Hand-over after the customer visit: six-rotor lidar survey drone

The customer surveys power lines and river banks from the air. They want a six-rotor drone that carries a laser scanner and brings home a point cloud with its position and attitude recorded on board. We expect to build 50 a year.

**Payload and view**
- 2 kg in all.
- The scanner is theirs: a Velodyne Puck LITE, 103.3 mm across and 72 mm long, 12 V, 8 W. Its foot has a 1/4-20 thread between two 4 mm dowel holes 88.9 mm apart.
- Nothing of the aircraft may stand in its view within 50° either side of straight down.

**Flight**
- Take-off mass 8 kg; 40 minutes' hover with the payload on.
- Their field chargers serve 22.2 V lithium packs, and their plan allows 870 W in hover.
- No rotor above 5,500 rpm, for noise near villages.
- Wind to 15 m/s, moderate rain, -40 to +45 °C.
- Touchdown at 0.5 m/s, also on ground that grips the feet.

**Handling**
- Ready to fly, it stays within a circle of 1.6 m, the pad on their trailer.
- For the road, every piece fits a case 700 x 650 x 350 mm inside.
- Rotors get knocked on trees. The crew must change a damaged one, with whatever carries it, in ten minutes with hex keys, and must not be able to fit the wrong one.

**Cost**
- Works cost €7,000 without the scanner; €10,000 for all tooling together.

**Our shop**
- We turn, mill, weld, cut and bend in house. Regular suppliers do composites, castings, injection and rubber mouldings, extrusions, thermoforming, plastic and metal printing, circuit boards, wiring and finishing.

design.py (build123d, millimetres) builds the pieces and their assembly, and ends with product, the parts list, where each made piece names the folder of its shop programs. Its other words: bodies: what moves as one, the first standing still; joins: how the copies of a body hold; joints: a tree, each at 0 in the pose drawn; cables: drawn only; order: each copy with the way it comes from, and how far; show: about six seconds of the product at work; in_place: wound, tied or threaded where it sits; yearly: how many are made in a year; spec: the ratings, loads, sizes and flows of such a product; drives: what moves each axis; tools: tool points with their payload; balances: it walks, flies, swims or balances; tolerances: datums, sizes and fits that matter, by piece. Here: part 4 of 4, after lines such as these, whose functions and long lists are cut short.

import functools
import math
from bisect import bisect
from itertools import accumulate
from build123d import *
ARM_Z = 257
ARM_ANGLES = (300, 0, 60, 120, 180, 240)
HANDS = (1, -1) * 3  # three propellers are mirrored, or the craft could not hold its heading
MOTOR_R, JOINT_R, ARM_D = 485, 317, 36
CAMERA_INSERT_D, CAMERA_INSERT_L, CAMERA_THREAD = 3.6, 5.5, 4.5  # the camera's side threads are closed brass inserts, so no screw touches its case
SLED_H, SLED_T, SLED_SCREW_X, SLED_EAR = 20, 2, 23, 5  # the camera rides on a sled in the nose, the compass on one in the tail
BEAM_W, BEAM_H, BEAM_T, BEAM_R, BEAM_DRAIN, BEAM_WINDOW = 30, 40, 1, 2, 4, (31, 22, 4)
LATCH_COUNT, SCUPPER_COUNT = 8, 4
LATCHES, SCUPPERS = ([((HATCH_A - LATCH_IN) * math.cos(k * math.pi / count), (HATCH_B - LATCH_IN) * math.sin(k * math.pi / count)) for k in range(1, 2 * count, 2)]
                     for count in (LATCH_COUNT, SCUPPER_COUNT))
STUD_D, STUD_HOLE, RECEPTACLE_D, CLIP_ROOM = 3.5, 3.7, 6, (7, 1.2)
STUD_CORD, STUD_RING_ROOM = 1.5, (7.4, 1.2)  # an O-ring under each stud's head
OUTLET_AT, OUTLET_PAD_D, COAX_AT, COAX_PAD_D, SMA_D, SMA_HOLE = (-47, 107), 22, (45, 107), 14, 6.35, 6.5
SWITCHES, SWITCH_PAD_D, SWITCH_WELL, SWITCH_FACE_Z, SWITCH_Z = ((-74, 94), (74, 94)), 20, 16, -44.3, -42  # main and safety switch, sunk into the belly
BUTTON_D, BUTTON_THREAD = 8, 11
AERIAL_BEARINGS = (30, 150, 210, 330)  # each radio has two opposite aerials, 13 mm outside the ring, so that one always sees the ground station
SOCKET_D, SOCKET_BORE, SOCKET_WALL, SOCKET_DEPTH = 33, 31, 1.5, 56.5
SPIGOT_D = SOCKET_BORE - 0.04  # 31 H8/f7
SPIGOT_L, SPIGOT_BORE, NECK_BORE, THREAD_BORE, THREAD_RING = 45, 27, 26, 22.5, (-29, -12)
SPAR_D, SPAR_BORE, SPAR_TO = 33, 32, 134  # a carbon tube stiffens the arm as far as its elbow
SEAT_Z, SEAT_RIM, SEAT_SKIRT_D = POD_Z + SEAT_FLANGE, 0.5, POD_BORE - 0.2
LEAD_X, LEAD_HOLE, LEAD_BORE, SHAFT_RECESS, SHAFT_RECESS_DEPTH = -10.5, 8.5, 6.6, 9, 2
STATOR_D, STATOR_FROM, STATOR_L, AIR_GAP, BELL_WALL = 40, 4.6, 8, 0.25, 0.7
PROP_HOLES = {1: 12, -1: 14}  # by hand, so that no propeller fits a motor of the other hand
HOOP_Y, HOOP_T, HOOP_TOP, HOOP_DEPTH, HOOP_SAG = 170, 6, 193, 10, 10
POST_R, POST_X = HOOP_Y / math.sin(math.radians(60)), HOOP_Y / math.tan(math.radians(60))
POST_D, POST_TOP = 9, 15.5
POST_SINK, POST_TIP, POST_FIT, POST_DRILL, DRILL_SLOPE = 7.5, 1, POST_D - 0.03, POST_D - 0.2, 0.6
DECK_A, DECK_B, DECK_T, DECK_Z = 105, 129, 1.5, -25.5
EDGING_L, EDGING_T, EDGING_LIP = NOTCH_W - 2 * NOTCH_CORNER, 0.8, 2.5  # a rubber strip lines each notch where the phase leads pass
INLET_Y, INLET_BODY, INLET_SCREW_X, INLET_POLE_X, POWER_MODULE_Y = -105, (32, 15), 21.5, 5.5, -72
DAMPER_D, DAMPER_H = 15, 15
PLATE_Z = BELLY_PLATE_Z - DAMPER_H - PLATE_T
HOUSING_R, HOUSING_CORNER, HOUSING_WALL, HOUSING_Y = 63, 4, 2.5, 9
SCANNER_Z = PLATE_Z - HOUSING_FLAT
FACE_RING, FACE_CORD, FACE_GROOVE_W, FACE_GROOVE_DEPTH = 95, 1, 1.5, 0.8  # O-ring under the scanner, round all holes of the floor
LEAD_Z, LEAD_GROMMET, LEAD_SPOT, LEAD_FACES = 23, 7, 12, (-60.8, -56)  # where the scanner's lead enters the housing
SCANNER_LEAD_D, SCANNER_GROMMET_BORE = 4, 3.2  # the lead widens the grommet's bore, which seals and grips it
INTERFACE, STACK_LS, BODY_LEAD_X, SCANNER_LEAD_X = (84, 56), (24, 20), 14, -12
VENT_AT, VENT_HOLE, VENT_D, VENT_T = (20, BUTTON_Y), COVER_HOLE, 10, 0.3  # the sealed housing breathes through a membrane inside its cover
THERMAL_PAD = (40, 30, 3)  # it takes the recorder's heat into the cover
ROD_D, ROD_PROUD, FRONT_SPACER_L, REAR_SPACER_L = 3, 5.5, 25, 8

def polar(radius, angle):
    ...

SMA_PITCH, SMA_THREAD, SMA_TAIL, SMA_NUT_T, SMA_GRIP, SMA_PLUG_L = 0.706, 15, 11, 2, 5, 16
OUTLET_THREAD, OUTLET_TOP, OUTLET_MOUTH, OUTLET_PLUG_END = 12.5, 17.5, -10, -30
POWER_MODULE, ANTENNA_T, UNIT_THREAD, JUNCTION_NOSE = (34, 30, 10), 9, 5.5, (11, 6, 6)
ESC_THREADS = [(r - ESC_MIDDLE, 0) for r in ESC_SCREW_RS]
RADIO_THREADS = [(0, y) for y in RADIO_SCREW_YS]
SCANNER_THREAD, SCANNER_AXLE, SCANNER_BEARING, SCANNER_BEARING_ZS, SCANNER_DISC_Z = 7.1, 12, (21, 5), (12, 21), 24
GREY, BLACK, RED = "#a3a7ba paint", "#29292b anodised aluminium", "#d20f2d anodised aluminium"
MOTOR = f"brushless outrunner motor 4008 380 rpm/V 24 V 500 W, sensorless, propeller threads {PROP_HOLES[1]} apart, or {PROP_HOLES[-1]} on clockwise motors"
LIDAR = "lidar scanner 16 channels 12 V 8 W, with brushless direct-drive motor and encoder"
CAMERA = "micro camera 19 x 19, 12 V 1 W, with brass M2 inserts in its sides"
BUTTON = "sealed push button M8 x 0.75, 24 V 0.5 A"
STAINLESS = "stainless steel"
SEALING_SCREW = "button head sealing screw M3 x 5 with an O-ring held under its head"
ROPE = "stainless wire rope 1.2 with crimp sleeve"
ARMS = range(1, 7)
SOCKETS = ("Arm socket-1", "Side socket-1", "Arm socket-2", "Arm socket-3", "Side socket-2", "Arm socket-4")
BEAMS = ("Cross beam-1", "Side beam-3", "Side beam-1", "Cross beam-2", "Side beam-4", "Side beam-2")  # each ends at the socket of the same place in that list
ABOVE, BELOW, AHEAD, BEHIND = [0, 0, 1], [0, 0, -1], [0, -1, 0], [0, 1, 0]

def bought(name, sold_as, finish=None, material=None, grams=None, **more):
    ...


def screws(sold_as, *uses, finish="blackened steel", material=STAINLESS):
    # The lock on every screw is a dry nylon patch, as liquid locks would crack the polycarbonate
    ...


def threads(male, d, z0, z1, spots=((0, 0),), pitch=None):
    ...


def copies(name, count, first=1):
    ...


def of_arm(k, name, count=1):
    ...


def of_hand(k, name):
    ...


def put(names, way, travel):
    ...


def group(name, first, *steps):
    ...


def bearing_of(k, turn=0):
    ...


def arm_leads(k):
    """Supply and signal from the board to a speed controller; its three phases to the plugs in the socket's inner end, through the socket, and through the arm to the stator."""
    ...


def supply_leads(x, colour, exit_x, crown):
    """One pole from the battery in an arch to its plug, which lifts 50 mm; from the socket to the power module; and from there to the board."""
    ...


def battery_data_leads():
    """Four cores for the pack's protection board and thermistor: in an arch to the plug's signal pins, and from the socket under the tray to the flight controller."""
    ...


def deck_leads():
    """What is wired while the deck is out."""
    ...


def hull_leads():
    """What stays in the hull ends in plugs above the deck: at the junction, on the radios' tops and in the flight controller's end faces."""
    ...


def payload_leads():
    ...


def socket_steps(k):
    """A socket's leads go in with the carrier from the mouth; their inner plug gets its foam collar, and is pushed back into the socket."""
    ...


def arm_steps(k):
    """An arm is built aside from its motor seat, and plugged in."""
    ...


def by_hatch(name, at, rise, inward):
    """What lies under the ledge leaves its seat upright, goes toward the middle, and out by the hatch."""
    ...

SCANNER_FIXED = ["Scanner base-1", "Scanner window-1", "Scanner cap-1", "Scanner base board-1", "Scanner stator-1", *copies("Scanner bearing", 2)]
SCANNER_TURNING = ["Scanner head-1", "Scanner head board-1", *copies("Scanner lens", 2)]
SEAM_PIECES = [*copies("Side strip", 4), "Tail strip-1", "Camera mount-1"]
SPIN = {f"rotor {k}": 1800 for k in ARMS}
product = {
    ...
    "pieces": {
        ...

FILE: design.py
        **bought("Motor magnet ring", MOTOR, "nickel", "steel", 13), **bought("Motor shaft", MOTOR, "steel", "steel", 2),
        **bought("Propeller CCW", f"carbon propeller 17 x 5.8 inch, anticlockwise, screw holes {PROP_HOLES[1]} apart", "#343436 plastic", "carbon fibre", 24),
        **bought("Propeller CW", f"carbon propeller 17 x 5.8 inch, clockwise, screw holes {PROP_HOLES[-1]} apart", "#343436 plastic", "carbon fibre", 24),
        **{name: part for names, sex in ((("Socket plug", "Controller plug"), "female"), (("Spigot plug", "Sleeve plug"), "male")) for name in names
           for part in bought(name, f"three-pole connector MR60 {sex} 30 A", "yellow plastic", "PA6", 3).values()},
        **bought("Arm spar", f"roll-wrapped carbon tube {SPAR_D} x {SPAR_BORE}, cut to length", "#343436 plastic", "carbon fibre", 10), **bought("Arm pin", "ISO2338 2x4", STAINLESS, STAINLESS),
        **bought("Arm screw, thread lock", SEALING_SCREW, STAINLESS, STAINLESS, 0.5, threads=threads(True, 3, 0, -5)),
        **bought("Carrier screw, thread lock", SEALING_SCREW, STAINLESS, STAINLESS, 0.5, threads=threads(True, 3, 0, -5)),
        **bought("Stud O-ring", f"ORING {STUD_D}x{STUD_CORD}", "red rubber", "silicone"),
        **bought("Edge strip", f"self-adhesive U-shaped edge strip for {DECK_T} sheet, cut to {EDGING_L}", "black rubber", "rubber EPDM", 0.2),
        **bought("Arm O-ring", "ORING 28x1.5", "red rubber", "silicone"), **bought("Cover O-ring", "ORING 3x1", "red rubber", "silicone"),
        **bought("Scanner O-ring", f"ORING {FACE_RING}x{FACE_CORD}", "red rubber", "silicone"),
        **bought("Hatch stud", "quarter-turn stud 3.5, push to close, with folding bail", STAINLESS, STAINLESS, 2), **bought("Stud clip", "DIN6799 2.3", STAINLESS, STAINLESS),
        **bought("Hatch receptacle", "flanged spring clip receptacle for a quarter-turn stud 3.5", STAINLESS, STAINLESS, 1.3),
        **bought("Lead grommet", f"grommet for a {LEAD_HOLE} hole, bore {LEAD_BORE}", "black rubber", "silicone", 0.3),
        **bought("Scanner grommet", f"grommet for a {LEAD_GROMMET} hole, bore {SCANNER_GROMMET_BORE}", "black rubber", "silicone", 0.3),
        **bought("Membrane vent", f"self-adhesive membrane vent {VENT_D} x {VENT_T}, ePTFE on polyester fleece, IP67, 200 ml/min at 7 kPa", "black plastic", "PET", 0.03),
        **bought("Speed controller", "electronic speed controller 40 A 6S, potted, with adjustable speed limit", "#1f3f8c paint", "aluminium", 20, threads=threads(False, 3, 0, UNIT_THREAD, ESC_THREADS)),
        **bought("Power module", "power module 6S 150 A with solid-state main switch, current and voltage sensor and 5 V 3 A supply", "black plastic", "PC", 30),
        **bought("Fan", "ball-bearing fan 40 x 40 x 15, 12 V 2 W, IP55, with speed input", "black plastic", "PBT-GF30", 24),
        **bought("Junction socket", "keyed four-pole socket 5 A with adhesive base", "black plastic", "PA6", 1.5),
        **bought("Junction plug", "keyed four-pole plug 5 A", "black plastic", "PA6", 1.5),
        **bought("Battery socket", "panel connector with two power poles 150 A and four signal pins", "black plastic", "PA6", 19),
        **bought("Battery plug", "spark-free connector with two power poles 150 A and four signal pins", "black plastic", "PA6", 17),
        **bought("Battery", "lithium-ion battery 6S 22.2 V 30 Ah with 150 A fuse, thermistor and protection board with SMBus lead", "#27406b plastic", "PC", 2850),
        **bought("Battery strap", "hook-and-loop strap 20 x 600", "black fabric", "fabric", 9, flexible=True),
        **bought("Flight controller", "flight controller 5 V 3 W with inertial units, barometer, buzzer and SMBus input", "#d9741c plastic", "PC", 36),
        **bought("Data radio", "data radio 5 V 2 W with two aerial sockets", "aluminium", "aluminium", 20, threads=threads(False, 3, 0, UNIT_THREAD, RADIO_THREADS)),
        **bought("Video transmitter", "video transmitter 12 V 4 W with two aerial sockets", "aluminium", "aluminium", 20, threads=threads(False, 3, 0, UNIT_THREAD, RADIO_THREADS)),
        **bought("Aerial", "self-adhesive film dipole 40 x 10 with coaxial lead and MMCX plug", "black plastic", "PET", 1),
        **bought("Survey antenna", "two-band GNSS patch antenna 50 mm", "white plastic", "PC", 30),
        **bought("Navigation receiver", "GNSS receiver with 25 mm patch antenna and compass 5 V 0.3 W", "black plastic", "PC", 16),
        **bought("Camera", CAMERA, "black plastic", "PC", 8), **bought("Camera insert", CAMERA, "brass", "brass", 0.4, threads=threads(False, 2, 0, -CAMERA_THREAD)),
        **{name: part for name, sold_as in (("Main switch", f"latching {BUTTON}"), ("Safety switch", BUTTON), ("Record button", BUTTON))
           for part in bought(name, sold_as, STAINLESS, STAINLESS, 3, threads=threads(True, BUTTON_D, 0, -BUTTON_THREAD, pitch=0.75)).values()},
        **bought("Switch nut", "ISO4035 M8x0.75"), **bought("Button nut", "ISO4035 M8x0.75"), **bought("Cable gland", "GLAND M12", "black plastic"),
        **bought("Payload socket", "sealed panel socket M12 x 1, A-coded, 8 poles 2 A", "nickel", "brass", 12,
                 threads=threads(True, 12, 0, OUTLET_THREAD, pitch=1) + threads(True, 12, -2.5, OUTLET_MOUTH, pitch=1)),
        **bought("Payload plug", "sealed cable plug M12 x 1, A-coded, 8 poles 2 A", "black plastic", "PA6", 12, threads=threads(False, 12, -3, OUTLET_MOUTH, pitch=1)),
        **bought("Antenna socket", "sealed SMA bulkhead socket 1/4-36 with coaxial tail", "nickel", "brass", 4.5, threads=threads(True, SMA_D, 0, -SMA_THREAD, pitch=SMA_PITCH)),
        **bought("Antenna nut", "panel nut 1/4-36", "nickel", "brass", 0.4, threads=threads(False, SMA_D, 0, SMA_NUT_T, pitch=SMA_PITCH)),
        **bought("Antenna plug", "sealed SMA cable plug", "black plastic", "brass", 3, threads=threads(False, SMA_D, 0, SMA_GRIP, pitch=SMA_PITCH)),
        **bought("Saddle liner", "self-adhesive closed-cell foam tape 8 x 2", "black foam", "foam", 0.2),
        **bought("Front spacer", f"round spacer 6 x {FRONT_SPACER_L}, bore 3.2", BLACK, "aluminium", 1.4), **bought("Rear spacer", f"round spacer 6 x {REAR_SPACER_L}, bore 3.2", BLACK, "aluminium", 0.4),
        **bought("Damper", "silicone vibration damper 15 x 15, M4 both ends", "black rubber", "silicone", 5,
                 threads=threads(False, 4, 0, 5) + threads(False, 4, DAMPER_H, DAMPER_H - 5)),
        **bought("Lanyard", ROPE, "stainless steel", "stainless steel", 0.5, flexible=True),
        **bought("Ferrule", ROPE, "copper", "copper", 0.5),
        **bought("Inertial unit", "inertial measurement unit 5 V 1.5 W", "#d9741c paint", "aluminium", 48),
        **bought("Survey receiver", "two-band GNSS survey receiver 5 V 1.5 W", "aluminium", "aluminium", 28),
        **bought("Recorder", "single-board computer with data store 5 V 6 W", "dark grey paint", "aluminium", 75),
        **bought("Thermal pad", "soft thermal gap pad {} x {} x {}, 3 W/mK, adhesive on one side".format(*THERMAL_PAD), "grey rubber", "silicone", 11),
        **bought("Scanner base", LIDAR, GREY, "aluminium", 135, threads=threads(False, 6.35, 0, SCANNER_THREAD, pitch=1.27)),
        **bought("Scanner window", LIDAR, "#0b7484 plastic", "PC", 36), **bought("Scanner cap", LIDAR, GREY, "aluminium", 72),
        **bought("Scanner base board", LIDAR, "green plastic", "FR4", 25), **bought("Scanner stator", LIDAR, "copper", "steel", 90),
        **bought("Scanner bearing", LIDAR, "steel", "steel", 6), **bought("Scanner head", LIDAR, BLACK, "aluminium", 160),
        **bought("Scanner lens", LIDAR, "clear", "glass", 14), **bought("Scanner head board", LIDAR, "green plastic", "FR4", 32),
        **bought("Scanner screw, thread lock", "socket cap screw 1/4-20 x 3/8", "stainless steel", "stainless steel", 5, threads=threads(True, 6.35, 0, -9.5, pitch=1.27)),
        **{name: part for name, length, stud in (("Lower spacer", STACK_LS[0], 3.5), ("Upper spacer", STACK_LS[1], 6))
           for part in bought(name, f"hexagon spacer M3 x {length} with a stud {stud} long", "aluminium", "aluminium", 1.3,
                              threads=threads(False, 3, length, length - 8) + threads(True, 3, 0, -stud)).values()},
        **bought("Frame insert", "INSERT M3x5"), **bought("Tower insert", "INSERT M3x5"), **bought("Mount insert", "INSERT M4x8"), **bought("Standoff", "STANDOFF M3x6"), **bought("Clinch nut", "CLINCH M3"),
        **bought("Carrier insert", "INSERT M3x5"), **bought("Sled nut", "CLINCH M3", STAINLESS, STAINLESS),
        **bought("Scanner dowel", "ISO2338 4x8"), **bought("Socket nut", "ISO4035 M12x1"), **bought("Gland nut", "ISO4035 M12x1.5"),
        **bought("Stirrup nut", "ISO10511 M3", "blackened steel", STAINLESS), **bought("Jam nut", "ISO4032 M3", "blackened steel", STAINLESS),
        **screws("ISO4762 M2x6", "Camera"), **screws("ISO4762 M3x20", "Cover"),
        **screws("ISO10642 M2.5x6", "Seat"), **screws("ISO10642 M3x6", "Tray"), **screws("ISO10642 M3x10", "Cap"),
        **screws("ISO10642 M4x12", "Post", finish=STAINLESS), **screws("ISO7380 M3x25", "Fan"),
        **screws("ISO7380 M3x6", "Deck", "Inlet", "Motor", "Board", "Controller", "Radio", "Sled"),
        **screws("ISO7380 M3x12", "Skid", finish=STAINLESS), **screws("ISO7380 M3x16", "Receiver"), **screws("ISO7380 M3x20", "Inertial unit", "Recorder"),
        **screws("ISO7380 M5x10", "Hoop", finish="zinc steel", material="alloy steel 42CrMo4"),  # class 10.9, zinc flake
        **screws("ISO7380 M4x6", "Upper damper", "Lower damper"), **screws("ISO7380 M4x8", "Housing"), **screws("ISO7380 M4x10", "Mount", "Saddle"),
    },
    "bodies": {
        "airframe": ["Centre frame-1"],
        **{f"rotor {k}": [of_hand(k, "Motor bell"), f"Motor magnet ring-{k}", f"Motor shaft-{k}", of_hand(k, "Propeller"), of_hand(k, "Propeller cap"),
                          *of_arm(k, "Cap screw, thread lock", 2)] for k in ARMS},
        "scanner head": SCANNER_TURNING,
    },
    "joins": [
        # The ring's beams are welded in a jig, bored at the corners, and welded round each socket inside and out; the beads on top are dressed flush.
        *[[a, b, "weld"] for socket, before, after in zip(SOCKETS, BEAMS, BEAMS[1:] + BEAMS[:1]) for a, b in ((before, after), (socket, before), (socket, after))],
        # Elastic polyurethane glue on primed faces holds the two frames, as nylon grows more than the ring. It fills the gap over the floor's seats and wall
        # and those at the lugs' lips, and runs as a bead along the hatch frame's feet.
        *[[frame, piece, "glue"] for frame in ("Centre frame-1", "Hatch frame-1") for piece in BEAMS],
        # The shells' glue also fills the gaps round gear bushes, bosses and pads.
        ["Centre frame-1", "Lower shell-1", "glue"], ["Hatch frame-1", "Upper shell-1", "glue"],
        *[[piece, shell, "glue"] for piece in [*SEAM_PIECES, *SOCKETS] for shell in ("Upper shell-1", "Lower shell-1")],
        *[[f"{a}-{k}", f"{b}-{k}", "glue"] for k in ARMS for a, b in (("Arm spar", "Arm"), ("Arm spigot", "Arm spar"), ("Arm spigot", "Arm"), ("Arm pin", "Arm spigot"),
                                                                      ("Arm pin", "Arm"), ("Spigot carrier", "Arm spigot"))],
        *[[f"{end} plug-{k}", f"{end} carrier-{k}", "snap"] for k in ARMS for end in ("Socket", "Spigot")],
        *[[f"Plug collar-{k}", piece, how] for k, socket in zip(ARMS, SOCKETS) for piece, how in ((f"Sleeve plug-{k}", "glue"), (socket, "press"))],
        *[[aerial, "Centre frame-1", "glue"] for aerial in copies("Aerial", 4)], *[[strip, "Deck-1", "glue"] for strip in copies("Edge strip", 6)],
        *[[piece, "Hatch frame-1", "glue"] for piece in [*copies("Hatch receptacle", LATCH_COUNT), "Hatch gasket-1"]],
        *[[f"Gear bush-{k}", f"Arm socket-{k}", "glue"] for k in range(1, 5)],
        *[[f"Gear post-{k + 1}", f"Hoop-{hoop}", "glue"] for k, hoop in enumerate((1, 2, 2, 1))],
        *[[f"Skid plug-{k + 1}", f"Skid-{skid}", "glue"] for k, skid in enumerate((1, 2, 2, 1))],
        *[[pad, other, "glue"] for pad in copies("Foam pad", 2) for other in ("Avionics tower-1", "Flight controller-1")],
        *[[piece, "Navigation housing-1", "glue"] for piece in [*copies("Scanner dowel", 2), "Housing gasket-1"]],
        ["Nose window-1", "Camera mount-1", "glue"], ["Battery pad-1", "Battery tray-1", "glue"], ["Saddle liner-1", "Scanner saddle-1", "glue"],
        ["Thermal pad-1", "Recorder-1", "glue"], ["Membrane vent-1", "Housing cover-1", "glue"],
        # double-sided tape
        ["Power module-1", "Deck-1", "glue"], ["Junction socket-1", "Deck-1", "glue"], ["Survey antenna-1", "Avionics tower-1", "glue"], ["Navigation receiver-1", "Receiver sled-1", "glue"],
        # the knurled inserts are melted in
        *[[insert, "Centre frame-1", "press"] for insert in copies("Frame insert", 8) + copies("Mount insert", 4)],
        *[[insert, "Avionics tower-1", "press"] for insert in copies("Tower insert", 4)],
        *[[f"Carrier insert-{k}", f"Socket carrier-{k}", "press"] for k in ARMS],
        *[[f"Sled nut-{k}", f"Cross beam-{(k + 1) // 2}", "press"] for k in range(1, 5)],
        *[[nut, "Deck-1", "press"] for nut in copies("Standoff", 4) + copies("Clinch nut", 6)],
        *[[f"Hatch stud-{k}", f"Hatch receptacle-{k}", "snap"] for k in range(1, LATCH_COUNT + 1)],
        # their sprung contacts hold these plugs, and they are pulled by hand
        ["Battery plug-1", "Battery socket-1", "press"], ["Junction plug-1", "Junction socket-1", "press"], *[[f"Controller plug-{k}", f"Sleeve plug-{k}", "press"] for k in ARMS],
        ["Lanyard-1", "Belly plate-1", "linked"], ["Lanyard-1", "Payload plate-1", "linked"], ["Ferrule-1", "Lanyard-1", "crimp"],
        *[[strap, held, "tie"] for strap in copies("Battery strap", 2) for held in ("Battery-1", "Deck-1")],  # drawn tight and closed by hook and loop
    ],
    "joints": [
        *[{"name": f"rotor {k}", "type": "hinge", "on": "airframe", "moves": f"rotor {k}", "at": [*polar(MOTOR_R, angle), ARM_Z + SEAT_Z + STATOR_FROM], "axis": [0, 0, hand]}
          for k, angle, hand in zip(ARMS, ARM_ANGLES, HANDS)],
        {"name": "scanner", "type": "hinge", "on": "airframe", "moves": "scanner head", "at": [0, HOUSING_Y - SCANNER_BEARING_ZS[1], SCANNER_Z], "axis": [0, -1, 0]},
    ],
    "drives": [
        *[{"joint": f"rotor {k}", "by": [f"Motor stator-{k}", f"Motor magnet ring-{k}"], "rated": 0.42, "peak": 0.65, "speed": 33000} for k in ARMS],
        {"joint": "scanner", "by": ["Scanner stator-1", "Scanner head-1"], "rated": 0.02, "peak": 0.05, "speed": 7200},
    ],
    "tools": [{"on": "Payload plate-1", "at": [0, 0, PLATE_Z], "payload_kg": 2}],  # the scanner with its housing is this payload; it doesn't come on top
    "balances": True,
    # Battery rail, 22.2 V, 43 A in hover and 130 A at the peak: battery, spark-free plug, power module, distribution board, 10 AWG; from the board a
    #   16 AWG pair and a throttle lead to each 40 A speed controller; three 16 AWG phases from each controller, through the keyed plugs at both ends
    #   of its socket, to the motor. The motors have no brake or encoder.
    #   The main switch in the belly, reached from below the rotors, works the power module's switch, which cuts every rail; the hatch is opened and shut
    #   with the craft dead. Once it is on, the motors stay off until the safety switch beside it arms them.
    #   The pack's protection board stops charging; in flight only the fuse opens. Its data lead (ground, SMBus clock and data, thermistor) runs by the four
    #   signal pins of the battery's plug to the flight controller, which works the fan by it, lands at 60 C or a weak cell group, and doesn't arm without it.
    # 5 V 2 A from the distribution board (fuse 2 A), by the harness, and a second 5 V from the power module; either feeds the flight controller, and
    #   through it the data radio, navigation receiver and safety switch.
    # 12 V 1 A from the distribution board (own fuse 1 A), by the harness: video transmitter, camera, and the fan, which stands still while the pack is under 20 C.
    # Payload rail, 22.2 V, fused at 3 A: junction, belly socket (two poles each for plus and minus, one for data, three for USB), interface board.
    #   The survey antenna has its own coaxial way, by an SMA socket in the belly and one in the housing's cover.
    # 12 V 1 A from the interface board: scanner with its drive and encoder. 5 V 2.5 A from it: inertial unit, survey receiver, recorder with its button.
    #   No two of its latching sockets are alike: aircraft 6 poles, scanner 8, inertial unit 4, receiver 5, recorder 15.
    "cables": [*supply_leads(-INLET_POLE_X, "black", -38, 29), *supply_leads(INLET_POLE_X, "red", -44, 36), *(cable for k in ARMS for cable in arm_leads(k)),
               *battery_data_leads(), *deck_leads(), *hull_leads(), *payload_leads()],
    "order": [
        {"put": [BEAMS[0]]}, *[put(name, ABOVE, 50) for name in BEAMS[1:]], *[put(socket, bearing_of(k), 70) for k, socket in zip(ARMS, SOCKETS)],
        *[{"put": [name], "path": [[0, sy * 3, 0], [-sx * SLED_SCREW_X, 0, 0], [0, -sy * BEAM_W, 0]]}
          for name, (sx, sy) in zip(copies("Sled nut", 4), ((-1, -1), (1, -1), (-1, 1), (1, 1)))],
        group("floor", "Centre frame-1", put(copies("Frame insert", 8), ABOVE, 20), put(copies("Mount insert", 4), BELOW, 15),
              *[put(f"Aerial-{k + 1}", [*polar(1, bearing), 0], 15) for k, bearing in enumerate(AERIAL_BEARINGS)]),
        put("@floor", BELOW, 70), group("rim", "Hatch frame-1", put(copies("Hatch receptacle", LATCH_COUNT), BELOW, 15)), put("@rim", ABOVE, 30),
        *[step for k in ARMS for step in socket_steps(k)], put(copies("Carrier screw, thread lock", 6), ABOVE, 15),
        put(copies("Gear bush", 4), BELOW, 50), put("Lower shell-1", BELOW, 70), put(SEAM_PIECES, ABOVE, 70), put("Upper shell-1", ABOVE, 70), put("Nose window-1", AHEAD, 40),
        group("camera", "Camera cradle-1", put(["Camera-1", *copies("Camera insert", 2)], AHEAD, 30),
              put("Camera screw, thread lock-1", [-1, 0, 0], 20), put("Camera screw, thread lock-2", [1, 0, 0], 20)),
        group("compass", "Receiver sled-1", put("Navigation receiver-1", ABOVE, 15)),
        by_hatch("@camera", AHEAD, 0, 80), by_hatch("@compass", BEHIND, 0, 80),
        put(copies("Sled screw, thread lock", 2), BEHIND, 20), put(copies("Sled screw, thread lock", 2, 3), AHEAD, 20),
        put(["Payload socket-1", "Main switch-1", "Safety switch-1"], BELOW, 30), put("Antenna socket-1", ABOVE, 100),
        *[by_hatch(name, at, 20, 40) for name, at in zip(["Socket nut-1", *copies("Switch nut", 2)], [OUTLET_AT, *SWITCHES])], put("Antenna nut-1", BELOW, 20),
        group("tower", "Avionics tower-1", put(copies("Tower insert", 4), BELOW, 10), put("Survey antenna-1", ABOVE, 15), put(copies("Foam pad", 2), ABOVE, 20),
              {"put": ["Flight controller-1"], "path": [[0, 0, 3], [60, 0, 0]]}),
        group("deck", "Deck-1", put(copies("Standoff", 4), ABOVE, 10), put(copies("Clinch nut", 6), BELOW, 10), *(put(f"Edge strip-{k}", bearing_of(k), 25) for k in ARMS),
              put([*copies("Speed controller", 6), "Power module-1", "Distribution board-1", "Fan-1"], BELOW, 20), put(copies("Controller screw, thread lock", 12), ABOVE, 15),
              put(copies("Board screw, thread lock", 4), BELOW, 15),
              put(["Battery socket-1", "Battery tray-1", "Data radio-1", "Video transmitter-1", "Junction socket-1"], ABOVE, 30),
              put(copies("Inlet screw, thread lock", 2) + copies("Tray screw, thread lock", 4), ABOVE, 30), put("@tower", ABOVE, 30),
              put(copies("Radio screw, thread lock", 4) + copies("Fan screw, thread lock", 4), BELOW, 30)),
        put("@deck", ABOVE, 100), put(copies("Deck screw, thread lock", 8), ABOVE, 80),
        *[by_hatch(f"Controller plug-{k}", bearing_of(k), 0, 40) for k in ARMS], put("Junction plug-1", ABOVE, 75),
        *[step for k in ARMS for step in arm_steps(k)], put(copies("Arm screw, thread lock", 12), ABOVE, 15),
        group("gear", "Hoop-1", put(copies("Skid plug", 2), BEHIND, 15), put(copies("Skid screw, thread lock", 2), AHEAD, 20), put(copies("Skid", 2), BEHIND, 25),
              put(copies("Skid plug", 2, 3), BEHIND, 25), put("Hoop-2", BEHIND, 15), put(copies("Skid screw, thread lock", 2, 3), BEHIND, 20),
              put(copies("Gear post", 4), ABOVE, 15), put(copies("Hoop screw, thread lock", 4), BELOW, 30)),
        put("@gear", BELOW, 55), put(copies("Post screw, thread lock", 4), ABOVE, 20),
        group("cover", "Housing cover-1", put(["Cable gland-1", "Record button-1"], BEHIND, 30),
              put(["Gland nut-1", "Button nut-1", "Antenna socket-2", "Membrane vent-1", *copies("Cover O-ring", 4)], AHEAD, 50), put("Antenna nut-2", BEHIND, 20)),
        group("carrier", "Payload plate-1", put(copies("Damper", 4), ABOVE, 10), put([*copies("Lower damper screw, thread lock", 4), "Scanner saddle-1"], BELOW, 15),
              put(copies("Saddle screw, thread lock", 2), ABOVE, 30), put("Saddle liner-1", BELOW, 30)),
        group("payload", "Navigation housing-1", put([*copies("Scanner dowel", 2), "Scanner O-ring-1"], AHEAD, 15), put("Scanner grommet-1", BELOW, 15),
              put(SCANNER_FIXED + SCANNER_TURNING, AHEAD, 20),
              put(["Scanner screw, thread lock-1", "Inertial unit-1", "Survey receiver-1", *copies("Lower spacer", 4)], BEHIND, 50),
              put(copies("Inertial unit screw, thread lock", 2) + copies("Receiver screw, thread lock", 2), BEHIND, 50), put("Interface board-1", BEHIND, 20),
              put(copies("Upper spacer", 4), BEHIND, 20), put("Recorder-1", BEHIND, 10), put(copies("Recorder screw, thread lock", 4), BEHIND, 30),
              put(["Housing gasket-1", "Thermal pad-1"], BEHIND, 30), put("@cover", BEHIND, 35), put(copies("Cover screw, thread lock", 4), BEHIND, 50),
              put(["Front stirrup-1", "Rear stirrup-1"], BELOW, 140), put(copies("Jam nut", 4), ABOVE, 40), put(copies("Front spacer", 2) + copies("Rear spacer", 2), ABOVE, 40),
              put("@carrier", ABOVE, 40),
              put(copies("Housing screw, thread lock", 4) + copies("Stirrup nut", 4), ABOVE, 30), put("Belly plate-1", ABOVE, 10),
              put(copies("Upper damper screw, thread lock", 4), ABOVE, 15), {"put": ["Lanyard-1", "Ferrule-1"], "in_place": "threaded"}),

        put("@payload", BELOW, 220), put(copies("Mount screw, thread lock", 4), BELOW, 160), put(["Payload plug-1", "Antenna plug-1"], BELOW, 160), put("Antenna plug-2", BEHIND, 20),
        put("Battery pad-1", ABOVE, 80), put("Battery-1", ABOVE, 80),
        {"put": copies("Battery strap", 2), "in_place": "threaded"},  # they go through the deck while it is out, and are only closed here
        put(["Battery plug-1", "Hatch gasket-1"], ABOVE, 50),
        group("hatch", "Hatch-1", put(copies("Stud O-ring", LATCH_COUNT), ABOVE, 10), put(copies("Hatch stud", LATCH_COUNT), ABOVE, 15),
              *(put(f"Stud clip-{k + 1}", [*polar(1, math.degrees(math.atan2(y, x)) - 90), 0], 6) for k, (x, y) in enumerate(LATCHES))),
        put("@hatch", ABOVE, 40),
        put([of_hand(k, "Propeller") for k in ARMS], ABOVE, 25), put([of_hand(k, "Propeller cap") for k in ARMS], ABOVE, 10), put(copies("Cap screw, thread lock", 12), ABOVE, 15),
    ],
    "show": [{"move": {"scanner": 360}, "seconds": 1}, {"move": {"scanner": 900, **{rotor: 180 for rotor in SPIN}}, "seconds": 1.5},
             {"move": {"scanner": 2520, **SPIN}, "seconds": 3.5, "steady": True}],
    "tolerances": {
        **{name: {"general": "ISO 2768-mK", "features": [{"at": [-SOCKET_DEPTH / 2, 0, 0], "d": SOCKET_BORE, "size": "H8", "ra": 0.8}]} for name in ("Arm socket", "Side socket")},
        "Hoop": {"general": "ISO 2768-mK", "features": [{"at": [s * POST_X, HOOP_TOP - POST_SINK / 2, 0], "d": POST_D, "size": "H7"} for s in (-1, 1)]},
        "Arm spigot": {"general": "ISO 2768-mK", "features": [{"at": [-SPIGOT_L / 2, SPIGOT_D / 2, 0], "size": "js7", "ra": 0.8}]},
    },
    "spec": {"size": [None, None, 300], "grams": 8000, "volts": 22.2, "watts": 870, "run_hours": 0.67, "use": "outdoor", "celsius": [-40, 45], "rpm": 5500,
             "loads": [{"on": "Motor seat-1", "newtons": 30, "way": ABOVE},  # a rotor's full thrust
                       # touching down at 0.5 m/s on ground that grips the feet: 11 g on the payload behind its dampers, 25 g on the pack
                       {"on": "Belly plate-1", "newtons": 220, "way": BELOW}, {"on": "Battery tray-1", "newtons": 700, "way": BELOW}]},
}
